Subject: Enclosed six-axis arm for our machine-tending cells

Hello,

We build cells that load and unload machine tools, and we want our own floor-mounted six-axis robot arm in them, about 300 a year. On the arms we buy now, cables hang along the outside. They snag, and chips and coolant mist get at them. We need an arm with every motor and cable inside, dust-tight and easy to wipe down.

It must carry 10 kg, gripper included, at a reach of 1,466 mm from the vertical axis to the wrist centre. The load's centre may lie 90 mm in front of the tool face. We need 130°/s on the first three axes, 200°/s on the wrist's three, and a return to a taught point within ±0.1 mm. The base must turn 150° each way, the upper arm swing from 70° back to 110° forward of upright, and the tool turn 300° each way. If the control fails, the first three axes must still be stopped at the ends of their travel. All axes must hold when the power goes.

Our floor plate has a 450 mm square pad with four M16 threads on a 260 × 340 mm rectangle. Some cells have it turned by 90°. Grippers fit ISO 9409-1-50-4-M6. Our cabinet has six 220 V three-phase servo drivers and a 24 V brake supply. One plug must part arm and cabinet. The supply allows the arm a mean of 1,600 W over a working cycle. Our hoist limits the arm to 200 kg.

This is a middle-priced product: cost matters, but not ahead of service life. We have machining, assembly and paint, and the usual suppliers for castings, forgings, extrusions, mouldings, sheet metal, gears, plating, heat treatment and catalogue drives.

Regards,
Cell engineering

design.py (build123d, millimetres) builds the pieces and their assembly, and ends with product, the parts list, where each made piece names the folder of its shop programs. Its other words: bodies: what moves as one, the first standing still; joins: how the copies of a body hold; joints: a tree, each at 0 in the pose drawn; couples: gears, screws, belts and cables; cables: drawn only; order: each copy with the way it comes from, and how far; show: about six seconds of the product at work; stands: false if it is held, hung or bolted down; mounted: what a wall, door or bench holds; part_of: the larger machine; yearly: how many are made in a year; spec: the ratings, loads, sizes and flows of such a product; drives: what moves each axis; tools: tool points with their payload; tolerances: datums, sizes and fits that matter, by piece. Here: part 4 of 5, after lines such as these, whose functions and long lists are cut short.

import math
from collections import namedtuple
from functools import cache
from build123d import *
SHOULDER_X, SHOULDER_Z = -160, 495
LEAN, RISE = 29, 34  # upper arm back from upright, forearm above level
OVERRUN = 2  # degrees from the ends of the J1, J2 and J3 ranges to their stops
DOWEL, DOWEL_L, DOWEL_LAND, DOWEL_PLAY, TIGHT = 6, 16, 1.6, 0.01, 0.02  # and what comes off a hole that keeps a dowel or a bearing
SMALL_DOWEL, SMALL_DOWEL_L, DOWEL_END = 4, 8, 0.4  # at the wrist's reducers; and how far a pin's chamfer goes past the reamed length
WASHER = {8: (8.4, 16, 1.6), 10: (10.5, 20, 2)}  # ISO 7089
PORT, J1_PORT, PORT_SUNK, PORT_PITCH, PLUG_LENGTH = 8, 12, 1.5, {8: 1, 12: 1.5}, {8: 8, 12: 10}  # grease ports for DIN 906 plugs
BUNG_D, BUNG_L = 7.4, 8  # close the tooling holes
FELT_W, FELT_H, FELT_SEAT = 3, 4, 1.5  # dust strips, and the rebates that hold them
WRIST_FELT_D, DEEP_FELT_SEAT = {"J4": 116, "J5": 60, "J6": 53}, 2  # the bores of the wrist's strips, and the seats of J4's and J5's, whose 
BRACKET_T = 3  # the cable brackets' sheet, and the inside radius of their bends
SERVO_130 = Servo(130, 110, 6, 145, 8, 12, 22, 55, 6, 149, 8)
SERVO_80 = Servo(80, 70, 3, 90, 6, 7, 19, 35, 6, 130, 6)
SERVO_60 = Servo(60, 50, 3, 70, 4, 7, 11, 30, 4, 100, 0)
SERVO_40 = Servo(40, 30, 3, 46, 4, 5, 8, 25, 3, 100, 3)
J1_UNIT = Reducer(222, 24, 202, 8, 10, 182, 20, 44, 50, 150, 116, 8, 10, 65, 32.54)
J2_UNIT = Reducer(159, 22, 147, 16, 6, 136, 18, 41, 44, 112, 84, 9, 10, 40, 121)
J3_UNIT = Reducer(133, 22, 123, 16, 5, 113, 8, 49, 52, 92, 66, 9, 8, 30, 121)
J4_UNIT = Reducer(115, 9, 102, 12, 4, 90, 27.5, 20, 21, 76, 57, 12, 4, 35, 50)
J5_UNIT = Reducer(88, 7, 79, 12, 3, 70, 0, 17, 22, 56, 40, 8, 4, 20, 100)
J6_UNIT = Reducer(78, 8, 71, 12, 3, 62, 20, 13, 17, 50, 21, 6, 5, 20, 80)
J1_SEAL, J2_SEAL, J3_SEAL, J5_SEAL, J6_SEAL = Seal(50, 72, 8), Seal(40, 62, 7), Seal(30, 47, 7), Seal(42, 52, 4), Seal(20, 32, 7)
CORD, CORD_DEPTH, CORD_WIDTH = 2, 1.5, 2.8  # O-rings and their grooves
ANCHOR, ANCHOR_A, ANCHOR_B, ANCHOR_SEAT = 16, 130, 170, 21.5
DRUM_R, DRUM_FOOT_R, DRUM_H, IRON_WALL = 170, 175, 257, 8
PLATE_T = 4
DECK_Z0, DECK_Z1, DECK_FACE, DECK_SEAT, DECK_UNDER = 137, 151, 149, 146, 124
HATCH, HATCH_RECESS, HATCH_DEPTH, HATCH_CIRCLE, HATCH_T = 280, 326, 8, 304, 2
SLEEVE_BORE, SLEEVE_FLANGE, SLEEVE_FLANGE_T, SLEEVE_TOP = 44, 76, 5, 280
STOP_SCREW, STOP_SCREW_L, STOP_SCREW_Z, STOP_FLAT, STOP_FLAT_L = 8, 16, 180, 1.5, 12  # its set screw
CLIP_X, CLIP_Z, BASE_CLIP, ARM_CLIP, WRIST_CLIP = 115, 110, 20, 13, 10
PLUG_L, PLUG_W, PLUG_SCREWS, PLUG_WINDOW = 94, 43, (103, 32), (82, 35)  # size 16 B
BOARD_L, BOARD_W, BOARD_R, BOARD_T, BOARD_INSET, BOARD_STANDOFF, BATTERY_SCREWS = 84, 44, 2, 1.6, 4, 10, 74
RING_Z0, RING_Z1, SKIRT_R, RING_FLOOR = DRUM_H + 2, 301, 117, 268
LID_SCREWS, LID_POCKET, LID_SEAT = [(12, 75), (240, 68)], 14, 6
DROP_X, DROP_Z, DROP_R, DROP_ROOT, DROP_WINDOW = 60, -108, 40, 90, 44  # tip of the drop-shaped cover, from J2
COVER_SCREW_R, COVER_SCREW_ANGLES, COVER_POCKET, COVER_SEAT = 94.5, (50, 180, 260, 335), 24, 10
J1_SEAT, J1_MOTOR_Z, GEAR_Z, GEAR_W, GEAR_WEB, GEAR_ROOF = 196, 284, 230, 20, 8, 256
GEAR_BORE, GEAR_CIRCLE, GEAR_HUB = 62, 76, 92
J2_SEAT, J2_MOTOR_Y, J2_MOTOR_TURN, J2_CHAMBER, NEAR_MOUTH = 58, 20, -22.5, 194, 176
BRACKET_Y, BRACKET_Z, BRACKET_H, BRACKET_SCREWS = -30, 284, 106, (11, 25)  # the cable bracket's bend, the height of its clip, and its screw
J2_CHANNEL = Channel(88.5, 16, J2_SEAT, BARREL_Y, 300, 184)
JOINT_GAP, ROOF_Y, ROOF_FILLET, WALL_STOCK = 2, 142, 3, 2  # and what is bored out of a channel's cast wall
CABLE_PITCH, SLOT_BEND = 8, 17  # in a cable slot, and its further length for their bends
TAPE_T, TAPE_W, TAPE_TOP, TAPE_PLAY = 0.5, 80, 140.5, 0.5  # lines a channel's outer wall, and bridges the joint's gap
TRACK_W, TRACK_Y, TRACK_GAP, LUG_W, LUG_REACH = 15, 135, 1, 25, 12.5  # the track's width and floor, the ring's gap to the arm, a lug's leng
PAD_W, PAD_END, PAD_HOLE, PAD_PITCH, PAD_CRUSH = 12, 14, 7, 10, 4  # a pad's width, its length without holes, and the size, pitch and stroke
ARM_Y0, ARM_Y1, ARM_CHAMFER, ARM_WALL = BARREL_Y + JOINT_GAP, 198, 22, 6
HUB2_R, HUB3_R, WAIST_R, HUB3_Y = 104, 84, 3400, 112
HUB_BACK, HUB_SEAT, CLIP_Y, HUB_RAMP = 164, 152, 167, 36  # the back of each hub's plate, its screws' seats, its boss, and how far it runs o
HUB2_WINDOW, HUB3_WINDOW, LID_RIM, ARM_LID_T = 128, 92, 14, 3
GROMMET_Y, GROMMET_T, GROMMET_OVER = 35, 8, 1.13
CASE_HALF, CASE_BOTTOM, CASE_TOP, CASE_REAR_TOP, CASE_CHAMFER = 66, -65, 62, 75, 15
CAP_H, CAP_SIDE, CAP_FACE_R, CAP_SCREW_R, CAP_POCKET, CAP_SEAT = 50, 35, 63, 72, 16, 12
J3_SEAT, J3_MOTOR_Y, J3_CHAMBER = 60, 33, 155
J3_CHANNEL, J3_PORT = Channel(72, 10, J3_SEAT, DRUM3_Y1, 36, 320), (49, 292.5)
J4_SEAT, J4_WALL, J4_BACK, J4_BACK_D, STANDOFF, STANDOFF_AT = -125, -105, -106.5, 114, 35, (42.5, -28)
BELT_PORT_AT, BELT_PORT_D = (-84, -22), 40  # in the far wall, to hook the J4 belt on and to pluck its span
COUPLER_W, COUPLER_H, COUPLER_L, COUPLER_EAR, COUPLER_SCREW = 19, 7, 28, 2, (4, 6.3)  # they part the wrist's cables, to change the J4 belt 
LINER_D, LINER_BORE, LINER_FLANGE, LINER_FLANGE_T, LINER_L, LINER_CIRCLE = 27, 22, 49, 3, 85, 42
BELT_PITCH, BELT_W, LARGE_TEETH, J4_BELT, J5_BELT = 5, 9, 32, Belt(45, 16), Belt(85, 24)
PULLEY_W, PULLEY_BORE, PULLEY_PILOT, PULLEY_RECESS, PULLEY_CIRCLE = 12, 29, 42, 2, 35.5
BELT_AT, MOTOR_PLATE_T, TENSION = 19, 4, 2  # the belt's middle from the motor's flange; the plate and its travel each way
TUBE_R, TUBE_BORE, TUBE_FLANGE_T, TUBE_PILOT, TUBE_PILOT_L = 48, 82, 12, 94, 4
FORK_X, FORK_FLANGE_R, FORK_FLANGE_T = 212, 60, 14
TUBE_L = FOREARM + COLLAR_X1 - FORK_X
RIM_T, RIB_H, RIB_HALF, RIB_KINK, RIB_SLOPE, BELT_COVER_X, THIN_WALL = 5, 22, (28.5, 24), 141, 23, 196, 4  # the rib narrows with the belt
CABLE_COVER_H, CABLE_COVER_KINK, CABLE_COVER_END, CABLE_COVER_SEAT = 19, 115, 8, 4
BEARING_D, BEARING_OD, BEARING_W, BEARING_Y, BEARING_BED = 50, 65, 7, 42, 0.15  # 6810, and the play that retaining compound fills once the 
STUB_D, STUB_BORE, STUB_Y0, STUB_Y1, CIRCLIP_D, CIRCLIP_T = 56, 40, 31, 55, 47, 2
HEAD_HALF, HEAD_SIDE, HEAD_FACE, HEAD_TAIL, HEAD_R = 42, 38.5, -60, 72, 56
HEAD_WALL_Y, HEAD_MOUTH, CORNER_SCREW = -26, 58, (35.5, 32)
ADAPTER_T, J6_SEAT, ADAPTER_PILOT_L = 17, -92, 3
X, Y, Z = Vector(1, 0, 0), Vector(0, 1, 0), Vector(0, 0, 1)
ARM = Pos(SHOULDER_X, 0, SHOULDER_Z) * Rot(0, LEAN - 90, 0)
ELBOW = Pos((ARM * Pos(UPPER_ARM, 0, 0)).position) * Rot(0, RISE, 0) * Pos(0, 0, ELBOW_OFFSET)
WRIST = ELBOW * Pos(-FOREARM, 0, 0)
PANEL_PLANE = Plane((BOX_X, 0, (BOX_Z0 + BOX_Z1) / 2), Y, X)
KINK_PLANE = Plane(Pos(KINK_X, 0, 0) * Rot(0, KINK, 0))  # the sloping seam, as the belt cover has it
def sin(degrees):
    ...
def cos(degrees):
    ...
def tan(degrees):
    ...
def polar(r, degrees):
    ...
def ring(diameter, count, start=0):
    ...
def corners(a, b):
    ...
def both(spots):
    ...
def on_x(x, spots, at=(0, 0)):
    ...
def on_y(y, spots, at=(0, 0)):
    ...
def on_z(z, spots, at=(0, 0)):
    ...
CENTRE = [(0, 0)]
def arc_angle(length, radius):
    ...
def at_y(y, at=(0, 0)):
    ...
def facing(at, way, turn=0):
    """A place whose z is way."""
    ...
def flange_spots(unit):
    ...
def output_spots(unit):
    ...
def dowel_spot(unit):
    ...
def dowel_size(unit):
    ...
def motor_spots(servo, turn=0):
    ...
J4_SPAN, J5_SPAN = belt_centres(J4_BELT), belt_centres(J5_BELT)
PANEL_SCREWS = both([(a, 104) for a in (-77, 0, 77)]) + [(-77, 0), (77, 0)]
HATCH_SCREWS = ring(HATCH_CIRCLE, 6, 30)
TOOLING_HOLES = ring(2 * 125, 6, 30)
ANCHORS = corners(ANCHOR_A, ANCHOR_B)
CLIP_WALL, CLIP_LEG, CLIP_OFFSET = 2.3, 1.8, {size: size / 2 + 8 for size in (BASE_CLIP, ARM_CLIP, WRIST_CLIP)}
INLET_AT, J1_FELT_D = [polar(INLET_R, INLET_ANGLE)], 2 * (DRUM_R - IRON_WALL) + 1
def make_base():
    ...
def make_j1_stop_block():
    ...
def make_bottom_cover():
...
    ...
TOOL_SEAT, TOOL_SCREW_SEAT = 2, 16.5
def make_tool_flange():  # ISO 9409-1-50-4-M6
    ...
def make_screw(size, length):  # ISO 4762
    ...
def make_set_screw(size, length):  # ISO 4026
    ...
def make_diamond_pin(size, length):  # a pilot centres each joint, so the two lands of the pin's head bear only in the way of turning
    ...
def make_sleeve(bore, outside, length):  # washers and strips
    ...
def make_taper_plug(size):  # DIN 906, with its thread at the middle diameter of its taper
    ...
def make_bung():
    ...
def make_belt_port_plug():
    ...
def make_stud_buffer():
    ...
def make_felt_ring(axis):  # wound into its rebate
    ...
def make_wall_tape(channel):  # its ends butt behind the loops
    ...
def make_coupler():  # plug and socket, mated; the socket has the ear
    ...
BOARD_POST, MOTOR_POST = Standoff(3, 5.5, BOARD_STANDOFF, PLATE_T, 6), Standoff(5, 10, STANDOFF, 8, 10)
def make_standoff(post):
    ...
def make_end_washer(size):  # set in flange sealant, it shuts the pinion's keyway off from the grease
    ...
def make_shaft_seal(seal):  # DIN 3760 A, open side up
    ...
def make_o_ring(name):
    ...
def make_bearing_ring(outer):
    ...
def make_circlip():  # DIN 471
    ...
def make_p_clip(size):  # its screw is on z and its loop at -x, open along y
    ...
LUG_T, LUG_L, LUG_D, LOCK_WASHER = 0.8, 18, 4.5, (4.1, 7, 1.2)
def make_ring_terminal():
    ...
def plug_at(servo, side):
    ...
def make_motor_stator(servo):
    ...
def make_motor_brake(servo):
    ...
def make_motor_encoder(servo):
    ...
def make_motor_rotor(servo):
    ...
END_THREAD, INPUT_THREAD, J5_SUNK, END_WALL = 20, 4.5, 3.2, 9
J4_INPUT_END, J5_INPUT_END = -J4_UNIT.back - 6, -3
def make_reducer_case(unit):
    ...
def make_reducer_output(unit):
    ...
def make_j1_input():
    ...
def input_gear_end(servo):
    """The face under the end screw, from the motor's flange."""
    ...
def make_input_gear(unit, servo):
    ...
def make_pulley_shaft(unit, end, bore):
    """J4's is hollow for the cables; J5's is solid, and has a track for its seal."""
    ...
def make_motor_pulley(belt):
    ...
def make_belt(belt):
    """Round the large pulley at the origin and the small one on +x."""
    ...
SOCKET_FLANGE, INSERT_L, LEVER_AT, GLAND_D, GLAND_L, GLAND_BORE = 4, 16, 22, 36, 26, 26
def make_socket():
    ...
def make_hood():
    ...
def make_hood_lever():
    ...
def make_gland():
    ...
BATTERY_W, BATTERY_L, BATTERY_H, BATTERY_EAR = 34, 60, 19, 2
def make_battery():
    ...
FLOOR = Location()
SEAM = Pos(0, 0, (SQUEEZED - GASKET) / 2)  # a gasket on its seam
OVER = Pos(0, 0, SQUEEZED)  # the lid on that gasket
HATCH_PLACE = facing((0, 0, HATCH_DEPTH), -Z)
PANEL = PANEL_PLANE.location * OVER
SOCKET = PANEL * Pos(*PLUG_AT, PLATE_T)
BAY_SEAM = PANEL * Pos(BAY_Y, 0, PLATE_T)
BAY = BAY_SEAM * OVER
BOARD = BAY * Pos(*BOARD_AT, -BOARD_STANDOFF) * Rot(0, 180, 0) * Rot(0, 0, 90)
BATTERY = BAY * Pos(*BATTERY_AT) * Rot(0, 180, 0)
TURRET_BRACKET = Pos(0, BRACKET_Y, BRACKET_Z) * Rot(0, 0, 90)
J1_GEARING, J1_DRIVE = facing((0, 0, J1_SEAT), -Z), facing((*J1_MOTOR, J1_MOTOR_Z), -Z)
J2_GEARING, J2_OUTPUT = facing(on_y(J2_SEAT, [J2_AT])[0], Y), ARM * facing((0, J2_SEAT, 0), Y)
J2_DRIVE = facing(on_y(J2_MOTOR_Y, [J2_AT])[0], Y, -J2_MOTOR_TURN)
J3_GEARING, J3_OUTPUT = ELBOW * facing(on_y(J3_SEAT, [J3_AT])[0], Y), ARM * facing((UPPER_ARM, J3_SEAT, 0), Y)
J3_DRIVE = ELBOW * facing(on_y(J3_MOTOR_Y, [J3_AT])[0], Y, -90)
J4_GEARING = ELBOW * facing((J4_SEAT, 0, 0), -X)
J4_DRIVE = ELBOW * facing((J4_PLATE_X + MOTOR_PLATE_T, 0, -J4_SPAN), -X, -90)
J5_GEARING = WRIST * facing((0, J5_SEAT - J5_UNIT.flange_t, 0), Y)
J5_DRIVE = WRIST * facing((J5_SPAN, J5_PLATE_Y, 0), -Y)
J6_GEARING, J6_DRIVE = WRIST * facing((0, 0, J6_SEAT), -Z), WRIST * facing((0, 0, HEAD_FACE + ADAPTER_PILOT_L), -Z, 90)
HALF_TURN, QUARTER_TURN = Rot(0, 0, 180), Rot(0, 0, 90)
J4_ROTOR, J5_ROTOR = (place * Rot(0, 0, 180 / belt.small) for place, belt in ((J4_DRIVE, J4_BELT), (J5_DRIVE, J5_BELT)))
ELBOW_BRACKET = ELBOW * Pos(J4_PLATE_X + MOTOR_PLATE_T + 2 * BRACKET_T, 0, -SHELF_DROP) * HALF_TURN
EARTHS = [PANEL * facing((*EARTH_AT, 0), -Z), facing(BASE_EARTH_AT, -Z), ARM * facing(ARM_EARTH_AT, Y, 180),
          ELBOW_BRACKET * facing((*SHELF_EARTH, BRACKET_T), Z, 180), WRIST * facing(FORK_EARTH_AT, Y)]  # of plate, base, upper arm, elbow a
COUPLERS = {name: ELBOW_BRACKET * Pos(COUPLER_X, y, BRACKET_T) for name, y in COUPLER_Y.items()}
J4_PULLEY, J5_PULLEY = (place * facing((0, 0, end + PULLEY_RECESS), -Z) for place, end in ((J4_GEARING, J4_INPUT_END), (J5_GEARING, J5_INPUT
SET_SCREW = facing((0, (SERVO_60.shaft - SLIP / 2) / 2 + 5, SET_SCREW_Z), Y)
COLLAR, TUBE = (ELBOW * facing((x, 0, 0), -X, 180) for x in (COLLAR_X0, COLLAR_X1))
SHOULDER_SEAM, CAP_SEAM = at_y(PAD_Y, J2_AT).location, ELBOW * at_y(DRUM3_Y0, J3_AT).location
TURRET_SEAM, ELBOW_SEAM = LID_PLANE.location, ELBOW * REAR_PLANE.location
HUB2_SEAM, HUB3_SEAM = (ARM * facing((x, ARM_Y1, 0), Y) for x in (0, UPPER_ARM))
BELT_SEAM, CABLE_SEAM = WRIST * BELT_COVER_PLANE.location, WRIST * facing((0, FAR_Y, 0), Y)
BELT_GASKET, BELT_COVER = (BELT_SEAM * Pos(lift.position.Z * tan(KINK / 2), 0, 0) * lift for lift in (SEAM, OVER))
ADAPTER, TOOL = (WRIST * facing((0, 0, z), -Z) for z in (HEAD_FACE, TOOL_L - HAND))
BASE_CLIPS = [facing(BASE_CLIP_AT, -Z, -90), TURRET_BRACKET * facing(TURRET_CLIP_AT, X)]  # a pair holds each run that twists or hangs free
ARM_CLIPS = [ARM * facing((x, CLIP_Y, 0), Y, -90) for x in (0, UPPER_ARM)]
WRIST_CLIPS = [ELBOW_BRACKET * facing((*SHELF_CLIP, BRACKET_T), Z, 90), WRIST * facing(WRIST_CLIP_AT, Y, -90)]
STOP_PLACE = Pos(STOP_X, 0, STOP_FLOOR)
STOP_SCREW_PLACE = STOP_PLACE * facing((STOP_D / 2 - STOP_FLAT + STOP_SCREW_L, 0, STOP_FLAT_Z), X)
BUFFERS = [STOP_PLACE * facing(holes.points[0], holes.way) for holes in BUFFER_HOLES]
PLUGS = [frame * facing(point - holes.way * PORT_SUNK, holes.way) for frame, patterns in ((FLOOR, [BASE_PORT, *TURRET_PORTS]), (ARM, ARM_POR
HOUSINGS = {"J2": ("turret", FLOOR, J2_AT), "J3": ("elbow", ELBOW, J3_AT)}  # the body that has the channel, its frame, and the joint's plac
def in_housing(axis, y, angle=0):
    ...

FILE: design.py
def in_hub(axis, y, angle=0):
    return ARM * at_y(y, HUBS[axis].at).location * Rot(0, 0, angle)


def pad_seats(axis):
    """On the track's floor, with z toward the reducer."""
    return [in_hub(axis, TRACK_Y, angle) * Pos(track_radius(HUBS[axis]), 0) for angle in pad_tails(HUBS[axis])]


def pad_places(axis):
    first, second = pad_seats(axis)
    return [first, second * Pos(0, 0, HUBS[axis].stop.pad) * Rot(180, 0, 0)]


def grommet_places(axis):
    return [in_housing(axis, GROMMET_Y + GROMMET_T, HUBS[axis].channel.entry), in_hub(axis, HUB_BACK, HUBS[axis].channel.exit)]


def guide_place(axis):
    return in_housing(axis, guide_foot(HUBS[axis]), HUBS[axis].stop.lug) * Rot(180, 0, 0)


def tape_place(axis):
    return in_housing(axis, TAPE_TOP, HUBS[axis].channel.exit + 45) * Rot(180, 0, 0)


def on_hub(place, unit):
    return place * Pos(0, 0, unit.face - CORD_DEPTH / 2)


def heads(place, z, spots, way=Z):
    """Where screws bear, at height z of a place."""
    return [place * facing(point, way) for point in on_z(z, spots)]


def flange_heads(place, unit, ring=0):
    return heads(place, unit.flange_t + ring, flange_spots(unit)[::-1])


def on_washers(size, places):
    return [place * Pos(0, 0, WASHER[size][2]) for place in places]


def motor_heads(place, servo):
    return heads(place, -servo.flange, motor_spots(servo), -Z)


PLACES = {  # of pieces that come in several copies
    "Board standoff": heads(BAY, 0, BOARD_POSTS, -Z), "J4 standoff": [ELBOW * facing(point, X) for point in on_x(J4_BACK, STANDOFF_SPOTS)],
    "J2 output washer": heads(J2_OUTPUT, HUB_SEAT - J2_SEAT, output_spots(J2_UNIT)), "J3 output washer": heads(J3_OUTPUT, HUB_SEAT - J3_SEAT, output_spots(J3_UNIT)),
    "Deck bung": heads(FLOOR, DECK_Z1 - 1 - BUNG_L, TOOLING_HOLES), "Turret bung": heads(Pos(*J1_MOTOR), RING_Z0 + 1 + BUNG_L, PAD_TOOLING, -Z),
    "Barrel bung": heads(in_housing("J2", J2_SEAT - 1 - 2 * BUNG_L), 0, BARREL_TOOLING, -Z),
    "Earth terminal": EARTHS, "Earth washer": [place * Pos(0, 0, LUG_T) for place in EARTHS], "Base cable clip": BASE_CLIPS, "Arm cable clip": ARM_CLIPS, "Wrist cable clip": WRIST_CLIPS,
    "Stop buffer": BUFFERS, "J1 taper plug": PLUGS[:2], "Taper plug": PLUGS[2:], "Power coupler": [COUPLERS["J5"], COUPLERS["J6"]],
    **{f"{axis} stop pad": pad_places(axis) for axis in HUBS}, **{f"{axis} grommet": grommet_places(axis) for axis in HUBS},
}
EARTH_HEADS = [place * Pos(0, 0, LOCK_WASHER[2]) for place in PLACES["Earth washer"]]
SCREWS = {  # size, length and places
    "Anchor screw": (ANCHOR, ANCHOR_SEAT, heads(FLOOR, ANCHOR_SEAT, ANCHORS)),  # drawn as far as the cell's floor plate, into which it goes on
    "Bottom cover screw": (4, 12, heads(HATCH_PLACE * OVER, HATCH_T, HATCH_SCREWS)),
    "Connector plate screw": (5, 12, heads(PANEL, PLATE_T, PANEL_SCREWS)),
    "Socket screw": (4, 8, heads(PANEL, PLATE_T + SOCKET_FLANGE, SOCKET_SCREWS)),
    "Battery lid screw": (3, 8, heads(BAY, PLATE_T, BAY_SCREWS)),
    "Board screw": (3, 6, heads(BOARD, BOARD_T, BOARD_HOLES)),
    "Battery screw": (3, 6, heads(BAY, -BATTERY_EAR, BATTERY_EARS, -Z)),
    "Plate earth screw": (4, 6, EARTH_HEADS[:1]),
    "Earth screw": (4, 10, [EARTH_HEADS[k] for k in (1, 2, 4)]),
    "Bracket earth screw": (4, 6, EARTH_HEADS[3:4]),
    "Base clip screw": (5, 12, heads(BASE_CLIPS[0], CLIP_LEG, CENTRE)),
    "Turret clip screw": (5, 6, heads(BASE_CLIPS[1], CLIP_LEG, CENTRE)),
    "Turret bracket screw": (5, 12, heads(TURRET_BRACKET, BRACKET_T, [(-a, 0) for a in BRACKET_SCREWS])),
    "J1 carrier screw": (10, 40, heads(FLOOR, DECK_UNDER, output_spots(J1_UNIT), -Z)),
    "J1 case screw": (10, 40, flange_heads(J1_GEARING, J1_UNIT)),
    "Centre gear screw, thread lock": (6, 16, heads(FLOOR, GEAR_Z + GEAR_WEB, ring(GEAR_CIRCLE, 6))),
    "J1 pinion screw, thread lock": (8, 20, heads(FLOOR, PINION_Z - END_WASHER_SEAT, [J1_MOTOR], -Z)),
    "J1 motor screw": (8, 25, motor_heads(J1_DRIVE, SERVO_130)),
    "Turret lid screw": (5, 16, heads(TURRET_SEAM * OVER, LID_SEAT, both(LID_SCREWS))),
    "J2 case screw": (6, 90, flange_heads(J2_GEARING, J2_UNIT, guide_holes(HUBS["J2"]).depth)),
    "J2 motor screw": (8, 25, motor_heads(J2_DRIVE, SERVO_130)),
    "J2 input screw, thread lock": (8, 25, heads(J2_DRIVE, input_gear_end(SERVO_130), CENTRE)),
    "Shoulder cover screw": (5, 20, heads(SHOULDER_SEAM * OVER, COVER_SEAT, COVER_SCREWS)),
    "J2 output screw": (10, 70, on_washers(10, PLACES["J2 output washer"])),
    "J3 output screw": (8, 55, on_washers(8, PLACES["J3 output washer"])),
    **{f"{axis} pad screw, thread lock": (hub.stop.screw, hub.stop.pad + 9, [seat * Pos(0, 0, hub.stop.pad) for seat in pad_seats(axis)]) for axis, hub in HUBS.items()},
    "Arm clip screw": (5, 12, [place * Pos(0, 0, CLIP_LEG) for place in ARM_CLIPS]),
    "Arm lid screw": (4, 12, heads(HUB2_SEAM * OVER, ARM_LID_T, LID2_SCREWS) + heads(HUB3_SEAM * OVER, ARM_LID_T, LID3_SCREWS)),
    "J3 case screw": (5, 90, flange_heads(J3_GEARING, J3_UNIT, guide_holes(HUBS["J3"]).depth)),
    "J3 motor screw": (6, 16, motor_heads(J3_DRIVE, SERVO_80)),
    "J3 input screw, thread lock": (6, 25, heads(J3_DRIVE, input_gear_end(SERVO_80), CENTRE)),
    "Elbow cover screw": (5, 20, heads(CAP_SEAM * OVER, CAP_SEAT, CAP_SCREWS)),
    "Elbow lid screw": (4, 25, heads(ELBOW_SEAM * OVER, REAR_LID_SEAT, REAR_SCREWS)),
    "J4 case screw": (4, 16, flange_heads(J4_GEARING, J4_UNIT)),
    "J4 pulley screw, thread lock": (3, 14, heads(J4_PULLEY, PULLEY_W, ring(PULLEY_CIRCLE, 6))),
    "J4 motor screw": (4, 12, motor_heads(J4_DRIVE, SERVO_60)),
    "J4 plate screw": (5, 12, heads(J4_DRIVE, 0, J4_SLOTS, -Z)),
    "Elbow bracket screw": (4, 8, heads(J4_DRIVE, -BRACKET_T, [(point.X, point.Y) for point in EAR_HOLES.points], -Z)),
    "Elbow clip screw": (5, 6, heads(WRIST_CLIPS[0], CLIP_LEG, CENTRE)),
    "Coupler screw": (3, 6, heads(ELBOW_BRACKET, BRACKET_T + COUPLER_EAR, COUPLER_SCREWS)),
    "Collar screw": (4, 14, heads(COLLAR, COLLAR_FLOOR, output_spots(J4_UNIT))),
    "Liner screw": (3, 8, heads(COLLAR, COLLAR_FLOOR + LINER_FLANGE_T, LINER_SCREWS)),
    "Tube rear screw": (5, 20, heads(TUBE, TUBE_FLANGE_T, TUBE_REAR)),
    "Tube front screw": (5, 20, heads(TUBE, TUBE_L - TUBE_FLANGE_T, TUBE_FRONT, -Z)),
    "J5 case screw": (3, 10, heads(J5_GEARING, J5_SUNK, flange_spots(J5_UNIT), -Z)),
    "J5 pulley screw, thread lock": (3, 14, heads(J5_PULLEY, PULLEY_W, ring(PULLEY_CIRCLE, 6))),
    "J5 motor screw": (4, 12, motor_heads(J5_DRIVE, SERVO_60)),
    "J5 plate screw": (4, 10, heads(J5_DRIVE, MOTOR_PLATE_T, J5_SLOTS)),
    "Belt cover screw": (4, 12, heads(BELT_SEAM * OVER, RIM_T, NEAR_SCREWS)),
    "Belt cover tail screw": (4, 12, heads(BELT_SEAM * KINK_PLANE.location * OVER, RIM_T, SLOPE_SCREWS)),
    "Cable cover screw": (4, 12, heads(CABLE_SEAM * OVER, CABLE_COVER_SEAT, FAR_SCREWS)),
    "Wrist clip screw": (5, 10, heads(WRIST_CLIPS[1], CLIP_LEG, CENTRE)),
    "Grease plug": (4, 20, [WRIST * facing(at, way) for at, way in zip(GREASE_AT, GREASE_WAYS)]),
    "J5 output screw": (4, 16, heads(J5_GEARING, J5_UNIT.face + HEAD_WALL_Y - J5_FACE, output_spots(J5_UNIT))),
    "Adapter screw": (4, 20, heads(ADAPTER, ADAPTER_SEAT, corners(*CORNER_SCREW))),
    "J6 motor screw": (4, 12, heads(ADAPTER, -ADAPTER_PILOT_L - SERVO_40.flange, J6_MOTOR_SCREWS, -Z)),
    "J6 input screw, thread lock": (3, 16, heads(J6_DRIVE, input_gear_end(SERVO_40), CENTRE)),
    "J6 case screw": (3, 16, flange_heads(J6_GEARING, J6_UNIT)),
    "Tool flange screw, thread lock": (5, 25, heads(TOOL, TOOL_SCREW_SEAT, output_spots(J6_UNIT))),
}
PAINTED_SCREWS = ("Tube rear screw", "Tube front screw", "Belt cover screw", "Belt cover tail screw", "Cable cover screw", "Grease plug", "J6 case screw", "Arm lid screw")


def screws(name):
    size, length, places = SCREWS[name]
    return [place * make_screw(size, length) for place in places]


def placed(name, piece):
    return [place * piece for place in PLACES[name]]


def output_dowel(place, unit):
    return place * Pos(*dowel_spot(unit)[0], unit.face - dowel_size(unit)[1] / 2)

# ================================================================ cables
def bent(points, radius, longest=1000):
    """Points and directions along straight runs whose corners are bent to a radius."""
    points = [Vector(p) for p in points]
    ways = [(b - a).normalized() for a, b in zip(points, points[1:])]
    marks = [(points[0], ways[0])]

    def run_to(end, way):
        start = marks[-1][0]
        count = math.ceil(((end - start).dot(way) - 2) / longest)
        marks.extend((start + (end - start) * (k / count), way) for k in range(1, count + 1))
    for corner, a, b in zip(points[1:], ways, ways[1:]):
        half = a.get_angle(b) / 2
        leg = max(4, radius * tan(half))
        run_to(corner - a * leg, a)
        if half > 25:
            marks.append((corner + (b - a).normalized() * (radius / cos(half) - radius), (a + b).normalized()))
        marks.append((corner + b * leg, b))
    run_to(points[-1], ways[-1])
    return marks


def laid(body, frame, marks):
    return [(body, (frame * Pos(point)).position, (Rot(frame.orientation) * Pos(way)).position) for point, way in marks]


def beside(points, offset):
    """The corners of a lead that keeps its place in a bundle, from those of the bundle's middle."""
    points = [Vector(p) for p in points]
    ways, spots = [(b - a).normalized() for a, b in zip(points, points[1:])], [points[0] + Vector(offset)]
    for corner, a, b in zip(points[1:], ways, ways[1:] + ways[-1:]):
        spots.append(spots[-1] + a * ((corner - spots[-1]).dot(a + b) / a.dot(a + b)))
    return spots


def backward(way):
    return [(body, point, -along) for body, point, along in way[::-1]]


def local(frame, point):
    return (frame.inverse() * Pos(point)).position


def world(frame, *point):
    return (frame * Pos(*point)).position


# From J3 on a power lead is six greased ETFE cores in a sleeve of 0.3 mm: for the wrist all of 1.0 mm, for J3 four of 1.3 and two of 1.0. The encoders' lead is five twisted pairs of 0.7 mm cores
# and two supply cores of 1.0 in one screen and sleeve. Each loop rolls at 7.5 of its lead's diameters or more. Each lead ends in a flat keyed plug, no larger than a coupler, that passes the slots.
CABLE_D = {"J1": 7, "J2": 7, "J3": 4.4, **dict.fromkeys(("J4", "J5", "J6"), 3.6), "encoders": 4.8, "earth": 2.6, **{f"J{k} encoder": 3.2 for k in range(1, 7)}}
BEND = {name: 3.2 * diameter for name, diameter in CABLE_D.items()}
IN_BASE = {"J1": (3.6, -5.2), "J2": (-3.6, -5.2), "J1 encoder": (7.9, -1.2), "J2 encoder": (-7.9, -1.2), "encoders": (0, 0.2),
           "J3": (5.2, 2), "J4": (-5.2, 2), "J5": (2.4, 5.6), "J6": (-2.4, 5.6), "earth": (-6.3, 6)}  # places in the bundles
IN_ARM = {"encoders": (2.6, 2.6), "J3": (3.2, -2.5), "J4": (-3.3, 2.7), "J5": (-0.7, -4.3), "J6": (-4, -1.5), "earth": (-0.8, 5.1)}
IN_FOREARM = {"J5": (-2.1, 1.9), "J6": (2.1, 1.9), "J5 encoder": (-2.4, -2.1), "J6 encoder": (2.4, -2.1), "earth": (0, -3.7)}
IN_STUB, STUB_LANE = {"J6": 3, "J6 encoder": -3}, 14
COIL_R, COIL_ANGLES = (41, 27), (305, -180)  # J6's leads lie round the stub like a clock spring, which J5 winds up and lets out
# Those 290 mm are also their service loop: with the stub's slit grommet out they are drawn in through the stub, so that the J6 drive is plugged or unplugged outside the head.
# A rolling loop has a radius in its channel, and a level: its two legs lie so far from floor and roof. They are listed as they lie in their slots.
LOOPS = {"J2": {"earth": (93.3, 6.8), "J4": (88.3, 6.8), "J6": (83.3, 6.8), "encoders": (93.3, 2.7), "J3": (88, 2.5), "J5": (83.3, 2.5)},
         "J3": {"J5": (69.6, 11.7), "J6": (74.2, 11.7), "J4": (69.6, 7.5), "J3": (74.2, 7.5), "earth": (69.2, 2.7), "encoders": (74, 2.7)}}
ARM_ANGLE = {"J2": 90 - LEAN, "J3": 90 - LEAN + RISE}  # of the upper arm in each housing
LOOP_SWING = 145  # the loops are long enough for this swing forward or up; J2's need the length to clear their own grommet when the arm is right back


def rolled(axis, name):
    """A loop from the housing's grommet to the arm's. Its bight goes half as far as the joint, and clears the last lead when a stop pad is crushed."""
    hub, (r, level), bend, (body, frame, centre) = HUBS[axis], LOOPS[axis][name], max(1.06 * BEND[name], 11), HOUSINGS[axis]
    channel, most = hub.channel, 90 + LOOP_SWING + OVERRUN + on_track(hub, hub.stop.holes * PAD_CRUSH)
    low, high, lean = channel.floor + level, ROOF_Y - level, bend + 4.5
    entry, way_out = channel.exit + (channel.entry - channel.exit) % 360 + slot_angle(axis, name), channel.exit + ARM_ANGLE[axis] + slot_angle(axis, name)
    bight = channel.exit + (most + ARM_ANGLE[axis]) / 2 + arc_angle(5 * CABLE_PITCH + SLOT_BEND + (high - low) / 2, channel.r)
    start, turn, end = (math.radians(angle) * r for angle in (entry, bight, way_out))
    legs = [bent([(s, y + side * (lean + 4), channel.r), (s, y + side * lean, channel.r), (s, y, r), (turn - (high - low) / 2, y, r)], bend, 30) for s, y, side in ((start, low, -1), (end, high, 1))]
    arc = [(Vector(turn, (low + high) / 2, r) + Vector(*polar((high - low) / 2, a)) - X * ((high - low) / 2), Vector(*polar(1, a + 90))) for a in (-60, -30, 0, 30, 60)]

    def wrapped(marks):
        angles = [arc_angle(point.X, r) for point, _ in marks]
        return [(on_y(point.Y, [polar(point.Z, a)], centre)[0], (Vector(cos(a), 0, sin(a)) * way.Z + Vector(-sin(a), 0, cos(a)) * (way.X * point.Z / r) + Y * way.Y).normalized())
                for (point, way), a in zip(marks, angles)]
    return laid(body, frame, wrapped(legs[0] + arc[:3])) + laid("upper arm", frame, wrapped(arc[3:])) + backward(laid("upper arm", frame, wrapped(legs[1])))


def clip_middle(frame, place, size):
    return local(frame, world(place, -CLIP_OFFSET[size], 0, size / 2 + CLIP_WALL))


def socket_on(frame, place, servo, name):
    return local(frame, world(place, plug_at(servo, 1 if ("encoder" in name) == (servo.square <= 60) else -1)))


def barrel_end(frame, k, side):
    """Where one of its two wires enters an earth lug."""
    return local(frame, world(EARTHS[k], LUG_L, side, LUG_D / 2))


def turret_way(name):
    """From the socket through J1 and its two clips, to a motor or to the end of the loop at J2."""
    bend, (a, b), (low, top) = BEND[name], IN_BASE[name], (clip_middle(FLOOR, place, BASE_CLIP) for place in BASE_CLIPS)
    inlet = world(SOCKET, 1.6 * b, 3.2 * a, -INSERT_L)
    run = beside([low + X * 35, (0, 0, low.Z), (0, 0, DECK_Z1 + 10), (0, 0, SLEEVE_TOP + 20), top - Z * 20, top], (0, b, a))
    way, rise, over = laid("base", FLOOR, bent([inlet, inlet - X * 30, *run[:3]], bend)), [run[3] - Z * 15, *run[3:5]], run[5]
    if name[:2] == "J1":
        plug, height = socket_on(FLOOR, J1_DRIVE * HALF_TURN, SERVO_130, name), 25 if name == "J1" else 13
        return way + laid("turret", FLOOR, bent([*rise, over + Z * 14, (over.X - height / 5, over.Y - height / 7, plug.Z + height), plug + Z * height, plug], bend))
    if name[:2] == "J2":
        plug, window = socket_on(FLOOR, J2_DRIVE, SERVO_130, name), Vector(SHOULDER_X + DROP_X, 0, SHOULDER_Z + DROP_Z) + X * 3 * (a + 5) + Z * 3 * (b + 3)
        return way + laid("turret", FLOOR, bent([*rise, over + Z * (bend + 14), (-55, -8 + 7 * b, over.Z + bend + 14), window - Y * 45, window + Y * (plug.Y - bend - 3), plug - Y * (bend + 3), plug], bend))
    loop = rolled("J2", name)
    start = loop[0][1]
    return way + laid("turret", FLOOR, bent([*rise, (over.X, over.Y, start.Z), (start.X, over.Y, start.Z), start], bend)[:-1]) + loop


def arm_way(name, first):
    """From a point in the upper arm through its two clips and the loop at J3, to a motor, a coupler or the earth lug in the elbow."""
    bend, loop = BEND[name], backward(rolled("J3", name))
    near, far = (clip_middle(ARM, place, ARM_CLIP) + Vector(0, *IN_ARM[name]) for place in ARM_CLIPS)
    last, end = local(ARM, loop[0][1]), local(ELBOW, loop[-1][1])
    start = [first, first - X * 11, (first.X - 11, near.Y + 13, near.Z - 2), (first.X + 6, near.Y + 13, near.Z + 4)] if name == "earth" else [first, (first.X, max(near.Y, first.Y + bend), first.Z)]
    way = laid("upper arm", ARM, bent([*start, near - X * 12, far + X * 16, (last.X, max(far.Y, last.Y + bend), last.Z), last], bend)[:-1]) + loop
    if name == "J3":
        plug = socket_on(ELBOW, J3_DRIVE, SERVO_80, name)
        rest = [(end.X, -10, end.Z), (32, -50, -96), (32, plug.Y - 16, -96), plug - Y * 16, plug]
    elif name == "J4":
        plug = socket_on(ELBOW, J4_DRIVE, SERVO_60, name)
        rest = [(end.X, -11, end.Z), (44, plug.Y, plug.Z), plug]
    elif name == "earth":
        lug = barrel_end(ELBOW, 3, 1)
        rest = [(end.X, 24, end.Z), (42, 30, -20), (42, 30, 6), (2, 30, 6), lug + X * 6, lug]
    else:
        rear = local(ELBOW, world(COUPLERS[name], -COUPLER_L, 0, COUPLER_H / 2))
        turn = {"J5": [(end.X, 25, end.Z), (54, rear.Y, end.Z), (50, rear.Y, -65)], "J6": [(end.X, 17, end.Z), (52, 17, -60)], "encoders": [(end.X, 14, end.Z), (53, 3, -66)]}[name]
        rest = [*turn, (53, rear.Y, rear.Z), rear]
    return way + laid("elbow", ELBOW, bent([end, *rest], bend)[1:])


def branch_way(name):
    """From the encoders' coupler back to J3's or J4's encoder."""
    start = local(ELBOW, world(COUPLERS["encoders"], -COUPLER_L, 7 if name[:2] == "J3" else -7, COUPLER_H / 2))
    if name[:2] == "J3":
        plug = socket_on(ELBOW, J3_DRIVE, SERVO_80, name)
        rest = [(46, -13, -30), (38, -24, -55), (18, -45, -92), (18, plug.Y - 12, -92), plug - Y * 12, plug]
    else:
        plug = socket_on(ELBOW, J4_DRIVE, SERVO_60, name)
        rest = [(45, plug.Y, plug.Z), plug]
    return laid("elbow", ELBOW, bent([start, (45, start.Y, start.Z), *rest], BEND[name]))


def coil(y):
    (outer, inner), (start, end) = COIL_R, COIL_ANGLES
    steps, slope = 14, (outer - inner) / math.radians(start - end)
    spots = [(outer + (inner - outer) * k / steps, start + (end - start) * k / steps) for k in range(steps)]
    return [(on_y(y, [polar(r, a)])[0], Vector(r * sin(a) - slope * cos(a), 0, -r * cos(a) - slope * sin(a)).normalized()) for r, a in spots]


def wrist_way(name):
    """From the elbow's bracket through J4 and its two clips, to a motor or the earth lug in the wrist."""
    bend, (a, b), clip = BEND[name], IN_FOREARM[name], clip_middle(WRIST, WRIST_CLIPS[1], WRIST_CLIP)
    lane = clip_middle(ELBOW, WRIST_CLIPS[0], WRIST_CLIP) + Vector(0, a, b)
    if name == "earth":
        lug = barrel_end(ELBOW, 3, -1)
        start = [lug, lug + X * 10, (lug.X + 9, 3, lane.Z - 2)]
    else:
        front = local(ELBOW, world(COUPLERS["encoders"], 0, -0.7 * a, COUPLER_H / 2) if "encoder" in name else world(COUPLERS[name], 0, 0, COUPLER_H / 2))
        start = [front, front - X * 8]
    way = laid("elbow", ELBOW, bent([*start, lane + X * 14, lane - X * 30], bend))
    run = beside([(FORK_X + 30, 0, 0), (186, 0, 0), (177, 46, clip.Z), (161, clip.Y - 1, clip.Z), clip + X * 20, clip - X * 12], (0, b, -a))
    if name == "earth":
        lug = barrel_end(WRIST, 4, 0)
        return way + laid("forearm", WRIST, bent([*run, lug + X * 4, lug], bend))
    y = run[-1].Y
    if name[:2] == "J5":
        plug = socket_on(WRIST, J5_DRIVE * QUARTER_TURN, SERVO_60, name)
        return way + laid("forearm", WRIST, bent([*run[:-1], (73, y, run[-1].Z), (73, y, plug.Z + 2), (plug.X, y, plug.Z), plug], bend))
    turns, plug, x = coil(y), socket_on(WRIST, J6_DRIVE, SERVO_40, name), IN_STUB[name]
    first, along = turns[0]
    way += laid("forearm", WRIST, bent([*run[:-1], first + along * ((run[-1].Z - first.Z) / along.Z), first], bend)[:-1] + turns[:7])
    curl = [(-COIL_R[1], y, 0), (-COIL_R[1], y, STUB_LANE), (x, y, STUB_LANE), (x, 23.5, STUB_LANE), (plug.X, 23.5, plug.Z + 24), plug + Z * 24, plug]
    return way + laid("head", WRIST, turns[7:] + bent(curl, bend))


def harness():
    """The name and the way of each lead."""
    ways = {name: turret_way(name) for name in IN_BASE}
    first = {name: local(ARM, ways[name][-1][1]) for name in IN_ARM}
    for name in [name for name in IN_ARM if name != "earth"]:
        ways[name] += arm_way(name, first[name])[1:]
    spot, lug = first["earth"], barrel_end(ARM, 2, 1)
    ways["earth"] += laid("upper arm", ARM, bent([spot, (spot.X, lug.Y + 2, spot.Z), lug - X * 20, lug], BEND["earth"])[1:])
    return [*ways.items(), ("earth", arm_way("earth", barrel_end(ARM, 2, -1))), *[(name, branch_way(name)) for name in ("J3 encoder", "J4 encoder")], *[(name, wrist_way(name)) for name in IN_FOREARM]]


BATTERY_INLET, ENCODER_OUTLET, HEADER_H = (-28, -10), (22, -10), 7  # on the board


def panel_lead(*points, bend):
    return laid("base", PANEL, bent(points, bend))


def on_board(spot, height):
    return local(PANEL, world(BOARD, *spot, BOARD_T + height))


def battery_lead(a):
    start, end = local(PANEL, world(BATTERY, 10, BATTERY_L / 2, 12 - a)), on_board(BATTERY_INLET, HEADER_H) - Y * a
    return panel_lead(start, start + Y * (9 + a), (start.X, start.Y + 9 + a, end.Z - 12 + a), end - Z * (12 - a), end, bend=5)


ENCODER_PINS, EARTH_PIN = Vector(PLUG_AT[0] + 8, PLUG_AT[1] + 33, PLATE_T - INSERT_L), Vector(PLUG_AT[0] + PLUG_WINDOW[1] / 2 - 0.5, PLUG_AT[1] + 28, -8)
ENCODER_SLACK = 60  # lets the battery lid come out
ENCODER_LEAD = panel_lead(on_board(ENCODER_OUTLET, HEADER_H), on_board(ENCODER_OUTLET, ENCODER_SLACK), ENCODER_PINS - Z * ENCODER_SLACK, ENCODER_PINS, bend=20)
PLATE_LUG, BASE_LUG = (local(PANEL, world(place, LUG_L, 0, LUG_D / 2)) for place in EARTHS[:2])
EARTH_LEADS = [panel_lead(PLATE_LUG, PLATE_LUG + X * 14, (PLATE_LUG.X + 14, EARTH_PIN.Y, EARTH_PIN.Z), EARTH_PIN, bend=10),
               panel_lead(BASE_LUG, BASE_LUG + Z * 10, (BASE_LUG.X, EARTH_PIN.Y, BASE_LUG.Z + 32), (PLUG_AT[0] - 6, EARTH_PIN.Y, -40), (PLUG_AT[0] - 6, EARTH_PIN.Y, ENCODER_PINS.Z), bend=10)]

if __name__ == "__main__":
    driven_pulley, diamond_pin, wrist_pin, bung = make_driven_pulley(), make_diamond_pin(DOWEL, DOWEL_L), make_diamond_pin(SMALL_DOWEL, SMALL_DOWEL_L), make_bung()
    large_motor, middle_motor, wrist_motor, small_motor = ([make(servo) for make in (make_motor_stator, make_motor_brake, make_motor_encoder, make_motor_rotor)] for servo in (SERVO_130, SERVO_80, SERVO_60, SERVO_40))
    assembly = Compound(children=[
        FLOOR * make_base(),  # Base-1
        *screws("Anchor screw"),  # Anchor screw
        HATCH_PLACE * SEAM * make_bottom_gasket(),  # Bottom gasket-1
        HATCH_PLACE * OVER * make_bottom_cover(),  # Bottom cover-1
        *screws("Bottom cover screw"),  # Bottom cover screw
        PANEL_PLANE.location * SEAM * make_connector_gasket(),  # Connector gasket-1
        PANEL * make_connector_plate(),  # Connector plate-1
        *screws("Connector plate screw"),  # Connector plate screw
        SOCKET * make_socket(),  # Socket-1
        *screws("Socket screw"),  # Socket screw
        SOCKET * make_hood(),  # Plug hood-1
        *[SOCKET * Rot(0, 0, angle) * make_hood_lever() for angle in (0, 180)],  # Plug lever
        SOCKET * make_gland(),  # Plug gland-1
        BAY_SEAM * SEAM * make_battery_gasket(),  # Battery gasket-1
        BAY * make_battery_lid(),  # Battery lid-1
        *screws("Battery lid screw"),  # Battery lid screw
        *placed("Board standoff", make_standoff(BOARD_POST)),  # Board standoff
        BOARD * make_battery_board(),  # Battery board-1
        *screws("Board screw"),  # Board screw
        BATTERY * make_battery(),  # Encoder battery-1
        *screws("Battery screw"),  # Battery screw
        *placed("Earth terminal", make_ring_terminal()),  # Earth terminal
        *placed("Earth washer", make_sleeve(*LOCK_WASHER)),  # Earth washer
        *screws("Plate earth screw"),  # Plate earth screw
        *screws("Earth screw"),  # Earth screw
        *screws("Bracket earth screw"),  # Bracket earth screw
        *placed("Base cable clip", make_p_clip(BASE_CLIP)),  # Base cable clip
        *screws("Base clip screw"),  # Base clip screw
        STOP_PLACE * make_j1_stop_block(),  # J1 stop block-1
        STOP_SCREW_PLACE * make_set_screw(STOP_SCREW, STOP_SCREW_L),  # J1 stop screw-1
        *placed("Stop buffer", make_stud_buffer()),  # Stop buffer
        Pos(0, 0, DRUM_H - FELT_SEAT) * make_felt_ring("J1"),  # J1 dust strip-1
        Pos(*INLET_AT[0], DECK_SEAT - CORD_DEPTH / 2) * make_o_ring("Inlet O-ring"),  # Inlet O-ring-1
        Pos(0, 0, DECK_SEAT - SLEEVE_FLANGE_T) * make_j1_cable_sleeve(),  # J1 cable sleeve-1
        Pos(0, 0, DECK_SEAT - CORD_DEPTH / 2) * make_o_ring("Sleeve O-ring"),  # Sleeve O-ring-1
        *placed("Deck bung", bung),  # Deck bung
        output_dowel(J1_GEARING, J1_UNIT) * diamond_pin,  # Diamond pin-1
        J1_GEARING * make_reducer_output(J1_UNIT),  # J1 reducer carrier-1
        *screws("J1 carrier screw"),  # J1 carrier screw

        FLOOR * make_turret(),  # Turret-1
        *placed("Turret bung", bung),  # Turret bung
        *placed("Barrel bung", bung),  # Barrel bung
        TURRET_BRACKET * make_turret_bracket(),  # Turret bracket-1
        *screws("Turret bracket screw"),  # Turret bracket screw
        *screws("Turret clip screw"),  # Turret clip screw
        *placed("J1 taper plug", make_taper_plug(J1_PORT)),  # J1 taper plug
        *placed("Taper plug", make_taper_plug(PORT)),  # Taper plug
        J1_GEARING * make_reducer_case(J1_UNIT),  # J1 reducer case-1
        J1_GEARING * Pos(0, 0, -J1_UNIT.back / 2) * make_o_ring("J1 O-ring"),  # J1 O-ring-1
        *screws("J1 case screw"),  # J1 case screw
        J1_GEARING * make_j1_input(),  # J1 reducer input-1
        Pos(0, 0, GEAR_Z) * make_centre_gear(),  # Centre gear-1
        *screws("Centre gear screw, thread lock"),  # Centre gear screw, thread lock
        facing((0, 0, GEAR_ROOF + J1_SEAL.width), -Z) * make_shaft_seal(J1_SEAL),  # J1 shaft seal-1
        J1_DRIVE * Pos(0, 0, SERVO_130.pilot_l + 1) * make_shaft_seal(J1_SEAL),  # J1 shaft seal-2
        J1_DRIVE * HALF_TURN * large_motor[0],  # J1 motor stator-1
        J1_DRIVE * HALF_TURN * large_motor[1],  # J1 motor brake-1
        J1_DRIVE * HALF_TURN * large_motor[2],  # J1 motor encoder-1
        J1_DRIVE * large_motor[3],  # J1 motor rotor-1
        *screws("J1 motor screw"),  # J1 motor screw
        Pos(*J1_MOTOR, PINION_Z) * make_j1_pinion(),  # J1 pinion-1
        Pos(*J1_MOTOR, PINION_Z) * make_end_washer(SERVO_130.end_screw),  # J1 pinion washer-1
        *screws("J1 pinion screw, thread lock"),  # J1 pinion screw, thread lock
        TURRET_SEAM * SEAM * make_turret_gasket(),  # Turret gasket-1
        TURRET_SEAM * OVER * make_turret_lid(),  # Turret lid-1
        *screws("Turret lid screw"),  # Turret lid screw
        J2_GEARING * make_reducer_case(J2_UNIT),  # J2 reducer case-1
        J2_GEARING * Pos(0, 0, -J2_UNIT.back / 2) * make_o_ring("J2 O-ring"),  # J2 O-ring-1
        *screws("J2 case screw"),  # J2 case screw
        guide_place("J2") * make_j2_guide_ring(),  # J2 guide ring-1
        tape_place("J2") * make_wall_tape(J2_CHANNEL),  # J2 wall tape-1
        *placed("J2 grommet", make_j2_grommet()),  # J2 grommet
        J2_DRIVE * Pos(0, 0, SERVO_130.pilot_l + 1) * make_shaft_seal(J2_SEAL),  # J2 shaft seal-1
        J2_DRIVE * large_motor[0],  # J2 motor stator-1
        J2_DRIVE * large_motor[1],  # J2 motor brake-1
        J2_DRIVE * large_motor[2],  # J2 motor encoder-1
        J2_DRIVE * large_motor[3],  # J2 motor rotor-1
        *screws("J2 motor screw"),  # J2 motor screw
        J2_DRIVE * make_input_gear(J2_UNIT, SERVO_130),  # J2 reducer input-1
        *screws("J2 input screw, thread lock"),  # J2 input screw, thread lock
        SHOULDER_SEAM * SEAM * make_shoulder_gasket(),  # Shoulder gasket-1
        SHOULDER_SEAM * OVER * make_shoulder_cover(),  # Shoulder cover-1
        *screws("Shoulder cover screw"),  # Shoulder cover screw

        ARM * make_upper_arm(),  # Upper arm-1
        J2_OUTPUT * make_reducer_output(J2_UNIT),  # J2 reducer output-1
        output_dowel(J2_OUTPUT, J2_UNIT) * diamond_pin,  # Diamond pin-2
        J2_OUTPUT * Pos(0, 0, J2_UNIT.face - PILOT_L - CORD_DEPTH / 2) * make_o_ring("J2 hub O-ring"),  # J2 hub O-ring-1
        *placed("J2 output washer", make_sleeve(*WASHER[10])),  # J2 output washer
        *screws("J2 output screw"),  # J2 output screw
        J3_OUTPUT * make_reducer_output(J3_UNIT),  # J3 reducer output-1
        output_dowel(J3_OUTPUT, J3_UNIT) * diamond_pin,  # Diamond pin-3
        J3_OUTPUT * Pos(0, 0, J3_UNIT.face - PILOT_L - CORD_DEPTH / 2) * make_o_ring("J3 hub O-ring"),  # J3 hub O-ring-1
        *placed("J3 output washer", make_sleeve(*WASHER[8])),  # J3 output washer
        *screws("J3 output screw"),  # J3 output screw
        *placed("J2 stop pad", make_j2_stop_pad()),  # J2 stop pad
        *screws("J2 pad screw, thread lock"),  # J2 pad screw, thread lock
        *placed("J3 stop pad", make_j3_stop_pad()),  # J3 stop pad
        *screws("J3 pad screw, thread lock"),  # J3 pad screw, thread lock
        in_hub("J2", ARM_Y0 + FELT_SEAT) * make_felt_ring("J2"),  # J2 dust strip-1
        in_hub("J3", HUB3_Y + FELT_SEAT) * make_felt_ring("J3"),  # J3 dust strip-1
        *placed("Arm cable clip", make_p_clip(ARM_CLIP)),  # Arm cable clip
        *screws("Arm clip screw"),  # Arm clip screw
        HUB2_SEAM * SEAM * make_large_arm_gasket(),  # Large arm gasket-1
        HUB2_SEAM * OVER * make_large_arm_lid(),  # Large arm lid-1
        HUB3_SEAM * SEAM * make_small_arm_gasket(),  # Small arm gasket-1
        HUB3_SEAM * OVER * make_small_arm_lid(),  # Small arm lid-1
        *screws("Arm lid screw"),  # Arm lid screw

        ELBOW * make_elbow_housing(),  # Elbow housing-1
        J3_GEARING * make_reducer_case(J3_UNIT),  # J3 reducer case-1
        J3_GEARING * Pos(0, 0, -J3_UNIT.back / 2) * make_o_ring("J3 O-ring"),  # J3 O-ring-1
        *screws("J3 case screw"),  # J3 case screw
        guide_place("J3") * make_j3_guide_ring(),  # J3 guide ring-1
        tape_place("J3") * make_wall_tape(J3_CHANNEL),  # J3 wall tape-1
        *placed("J3 grommet", make_j3_grommet()),  # J3 grommet
        J3_DRIVE * Pos(0, 0, SERVO_80.pilot_l + 1) * make_shaft_seal(J3_SEAL),  # J3 shaft seal-1
        J3_DRIVE * middle_motor[0],  # J3 motor stator-1
        J3_DRIVE * middle_motor[1],  # J3 motor brake-1
        J3_DRIVE * middle_motor[2],  # J3 motor encoder-1
        J3_DRIVE * middle_motor[3],  # J3 motor rotor-1
        *screws("J3 motor screw"),  # J3 motor screw
        J3_DRIVE * make_input_gear(J3_UNIT, SERVO_80),  # J3 reducer input-1
        *screws("J3 input screw, thread lock"),  # J3 input screw, thread lock
        CAP_SEAM * SEAM * make_elbow_cover_gasket(),  # Elbow cover gasket-1
        CAP_SEAM * OVER * make_elbow_cover(),  # Elbow cover-1
        *screws("Elbow cover screw"),  # Elbow cover screw
        J4_GEARING * make_reducer_case(J4_UNIT),  # J4 reducer case-1
        *screws("J4 case screw"),  # J4 case screw
        J4_GEARING * make_pulley_shaft(J4_UNIT, J4_INPUT_END, PULLEY_BORE),  # J4 reducer input-1
        J4_PULLEY * driven_pulley,  # Driven pulley-1
        *screws("J4 pulley screw, thread lock"),  # J4 pulley screw, thread lock
        *placed("J4 standoff", make_standoff(MOTOR_POST)),  # J4 standoff
        J4_DRIVE * make_j4_motor_plate(),  # J4 motor plate-1
        *screws("J4 plate screw"),  # J4 plate screw
        J4_DRIVE * wrist_motor[0],  # J4 motor stator-1
        J4_DRIVE * wrist_motor[1],  # J4 motor brake-1
        J4_DRIVE * wrist_motor[2],  # J4 motor encoder-1
        J4_ROTOR * wrist_motor[3],  # J4 motor rotor-1
        *screws("J4 motor screw"),  # J4 motor screw
        J4_ROTOR * make_motor_pulley(J4_BELT),  # J4 motor pulley-1
        J4_ROTOR * SET_SCREW * make_set_screw(4, 5),  # Pulley set screw, thread lock-1
        J4_DRIVE * Pos(J4_SPAN, 0, BELT_AT) * HALF_TURN * make_belt(J4_BELT),  # J4 belt-1
        ELBOW_BRACKET * make_elbow_bracket(),  # Elbow bracket-1
        *screws("Elbow bracket screw"),  # Elbow bracket screw
        *placed("Wrist cable clip", make_p_clip(WRIST_CLIP)),  # Wrist cable clip
        *screws("Elbow clip screw"),  # Elbow clip screw
        *placed("Power coupler", make_coupler()),  # Power coupler
        COUPLERS["encoders"] * make_coupler(),  # Encoder coupler-1
        *screws("Coupler screw"),  # Coupler screw
        ELBOW * facing(on_y(CASE_HALF, [BELT_PORT_AT])[0], Y) * make_belt_port_plug(),  # Belt port plug-1
        ELBOW_SEAM * SEAM * make_elbow_gasket(),  # Elbow gasket-1
        ELBOW_SEAM * OVER * make_elbow_lid(),  # Elbow lid-1
        *screws("Elbow lid screw"),  # Elbow lid screw

        J4_GEARING * make_reducer_output(J4_UNIT),  # J4 reducer output-1
        COLLAR * facing((0, 0, COLLAR_FLOOR + LINER_FLANGE_T), -Z) * make_j4_cable_liner(),  # J4 cable liner-1
        *screws("Liner screw"),  # Liner screw

        COLLAR * make_collar(),  # Collar-1
        COLLAR * Pos(0, 0, DEEP_FELT_SEAT - FELT_H) * make_felt_ring("J4"),  # J4 dust strip-1
        output_dowel(J4_GEARING, J4_UNIT) * wrist_pin,  # Wrist diamond pin-1
        *screws("Collar screw"),  # Collar screw
        TUBE * Pos(*REAR_DOWEL[0], DOWEL_L / 2) * Rot(180, 0, 90) * diamond_pin,  # Diamond pin-4
        TUBE * make_forearm_tube(),  # Forearm tube-1
        *screws("Tube rear screw"),  # Tube rear screw
        TUBE * Pos(*FRONT_DOWEL[0], TUBE_L - DOWEL_L / 2) * Rot(0, 0, 90) * diamond_pin,  # Diamond pin-5
        *screws("Tube front screw"),  # Tube front screw
        WRIST * make_wrist_fork(),  # Wrist fork-1
        *screws("Grease plug"),  # Grease plug
        J5_GEARING * make_reducer_case(J5_UNIT),  # J5 reducer case-1
        *screws("J5 case screw"),  # J5 case screw
        J5_GEARING * make_pulley_shaft(J5_UNIT, J5_INPUT_END, 0),  # J5 reducer input-1
        J5_GEARING * make_shaft_seal(J5_SEAL),  # J5 shaft seal-1
        J5_PULLEY * driven_pulley,  # Driven pulley-2
        *screws("J5 pulley screw, thread lock"),  # J5 pulley screw, thread lock
        J5_DRIVE * make_j5_motor_plate(),  # J5 motor plate-1
        *screws("J5 plate screw"),  # J5 plate screw
        J5_DRIVE * QUARTER_TURN * wrist_motor[0],  # J5 motor stator-1
        J5_DRIVE * QUARTER_TURN * wrist_motor[1],  # J5 motor brake-1
        J5_DRIVE * QUARTER_TURN * wrist_motor[2],  # J5 motor encoder-1
        J5_ROTOR * wrist_motor[3],  # J5 motor rotor-1
        *screws("J5 motor screw"),  # J5 motor screw
        J5_ROTOR * make_motor_pulley(J5_BELT),  # J5 motor pulley-1
        J5_ROTOR * SET_SCREW * make_set_screw(4, 5),  # Pulley set screw, thread lock-2
        J5_DRIVE * Pos(-J5_SPAN, 0, BELT_AT) * make_belt(J5_BELT),  # J5 belt-1
        BELT_GASKET * make_belt_gasket(),  # Belt gasket-1
        BELT_COVER * make_belt_cover(),  # Belt cover-1
        *screws("Belt cover screw"),  # Belt cover screw
        *screws("Belt cover tail screw"),  # Belt cover tail screw
        WRIST * facing((0, BEARING_Y, 0), Y) * make_bearing_ring(True),  # J5 bearing outer ring-1
        *screws("Wrist clip screw"),  # Wrist clip screw
        CABLE_SEAM * SEAM * make_cable_cover_gasket(),  # Cable cover gasket-1
        CABLE_SEAM * OVER * make_cable_cover(),  # Cable cover-1
        *screws("Cable cover screw"),  # Cable cover screw

        WRIST * make_wrist_head(),  # Wrist head-1
        WRIST * facing((0, DEEP_FELT_SEAT - HEAD_SIDE - FELT_H, 0), Y) * make_felt_ring("J5"),  # J5 dust strip-1
        J5_GEARING * make_reducer_output(J5_UNIT),  # J5 reducer output-1
        on_hub(J5_GEARING, J5_UNIT) * make_o_ring("J5 hub O-ring"),  # J5 hub O-ring-1
        output_dowel(J5_GEARING, J5_UNIT) * wrist_pin,  # Wrist diamond pin-2
        *screws("J5 output screw"),  # J5 output screw
        WRIST * facing((0, STUB_Y0, 0), Y) * make_j5_stub(),  # J5 stub-1
        WRIST * facing((0, STUB_Y1 - 1 - GROMMET_T, 0), Y) * make_stub_grommet(),  # Stub grommet-1
        WRIST * facing((0, BEARING_Y, 0), Y) * make_bearing_ring(False),  # J5 bearing inner ring-1
        WRIST * facing((0, BEARING_Y + BEARING_W + 0.1, 0), Y) * make_circlip(),  # J5 circlip-1
        ADAPTER * make_j6_adapter(),  # J6 adapter-1
        *screws("Adapter screw"),  # Adapter screw
        ADAPTER * Pos(0, 0, ADAPTER_FLOOR - J6_SEAL.width) * make_shaft_seal(J6_SEAL),  # J6 shaft seal-1
        J6_DRIVE * small_motor[0],  # J6 motor stator-1
        J6_DRIVE * small_motor[1],  # J6 motor brake-1
        J6_DRIVE * small_motor[2],  # J6 motor encoder-1
        J6_DRIVE * small_motor[3],  # J6 motor rotor-1
        *screws("J6 motor screw"),  # J6 motor screw
        J6_DRIVE * make_input_gear(J6_UNIT, SERVO_40),  # J6 reducer input-1
        *screws("J6 input screw, thread lock"),  # J6 input screw, thread lock
        J6_GEARING * make_reducer_case(J6_UNIT),  # J6 reducer case-1
        J6_GEARING * Pos(0, 0, -J6_UNIT.back / 2) * make_o_ring("J6 O-ring"),  # J6 O-ring-1
        *screws("J6 case screw"),  # J6 case screw
        J6_GEARING * make_reducer_output(J6_UNIT),  # J6 reducer output-1
        on_hub(J6_GEARING, J6_UNIT) * make_o_ring("J6 hub O-ring"),  # J6 hub O-ring-1
        TOOL * make_tool_flange(),  # Tool flange-1
        TOOL * Pos(0, 0, FELT_SEAT - FELT_H) * make_felt_ring("J6"),  # J6 dust strip-1
        output_dowel(J6_GEARING, J6_UNIT) * wrist_pin,  # Wrist diamond pin-3
        *screws("Tool flange screw, thread lock"),  # Tool flange screw, thread lock
    ])


# ================================================================ product
WHITE, BLACK = "#f1efe8 paint", "black paint"
MADE = {  # material and finish; the foundry heat-treats the A356 links to T6 before they are machined, which no step lists
    "Base": ("cast iron", WHITE), "Turret": ("ductile iron", WHITE),
    **dict.fromkeys(("Upper arm", "Elbow housing", "Forearm tube", "Wrist fork", "Wrist head", "Shoulder cover", "Turret lid", "Elbow cover", "Elbow lid", "Belt cover", "Cable cover"), ("aluminium A356", WHITE)),
    **dict.fromkeys(("Collar", "J6 adapter"), ("aluminium 6061-T6", WHITE)),
    **dict.fromkeys(("Large arm lid", "Small arm lid"), ("aluminium 5052-H32", WHITE)),
    **dict.fromkeys(("Centre gear", "J1 pinion"), ("alloy steel 42CrMo4", "ground steel")),
    **dict.fromkeys(("J4 motor plate", "J5 motor plate", "Bottom cover", "Turret bracket", "Elbow bracket"), ("mild steel S235", "zinc steel")),
    **dict.fromkeys(("Bottom gasket", "Connector gasket", "Turret gasket", "Large arm gasket", "Small arm gasket", "Elbow gasket"), ("rubber NBR", "black rubber")),
    "Connector plate": ("mild steel S235", BLACK), "Tool flange": ("steel C45", "blackened steel"), "J1 cable sleeve": ("steel C45", "steel"), "J5 stub": ("steel C45", "steel"),
    "Driven pulley": ("aluminium 6061-T6", "aluminium"), "Battery board": ("FR4", "green plastic"),
    "Battery lid": ("mild steel S235", BLACK), "J1 stop block": ("mild steel S235", "blackened steel"), **dict.fromkeys(("J2 stop pad", "J3 stop pad"), ("aluminium 1050-H14", "aluminium")),
    "J4 cable liner": ("acetal (POM)", "white plastic"), **dict.fromkeys(("J2 guide ring", "J3 guide ring"), ("aluminium 6061-T6", "aluminium")),
    **dict.fromkeys(("Battery gasket", "Shoulder gasket", "Elbow cover gasket", "Belt gasket", "Cable cover gasket", "J2 grommet", "J3 grommet", "Stub grommet"), ("rubber NBR", "black rubber")),
}
MOTORS = {  # servo, name and grams
    "J1": (SERVO_130, "AC servo motor 130 mm, 1.5 kW, 220 V, 4.8 N m at 3000 rpm, with 24 V brake 10 N m and absolute encoder", 7000),
    "J3": (SERVO_80, "AC servo motor 80 mm, 0.75 kW, 220 V, 2.4 N m at 3000 rpm, with 24 V brake 3.2 N m and absolute encoder", 3200),
    "J4": (SERVO_60, "AC servo motor 60 mm, 0.2 kW, 220 V, 0.64 N m at 3000 rpm, 5000 rpm at most, with 24 V brake 1.5 N m and absolute encoder", 1300),
    "J6": (SERVO_40, "AC servo motor 40 mm, 0.1 kW, 220 V, 0.32 N m at 3000 rpm, with 24 V brake 0.32 N m and absolute encoder", 700),
}
MOTORS |= {"J2": MOTORS["J1"], "J5": MOTORS["J4"]}
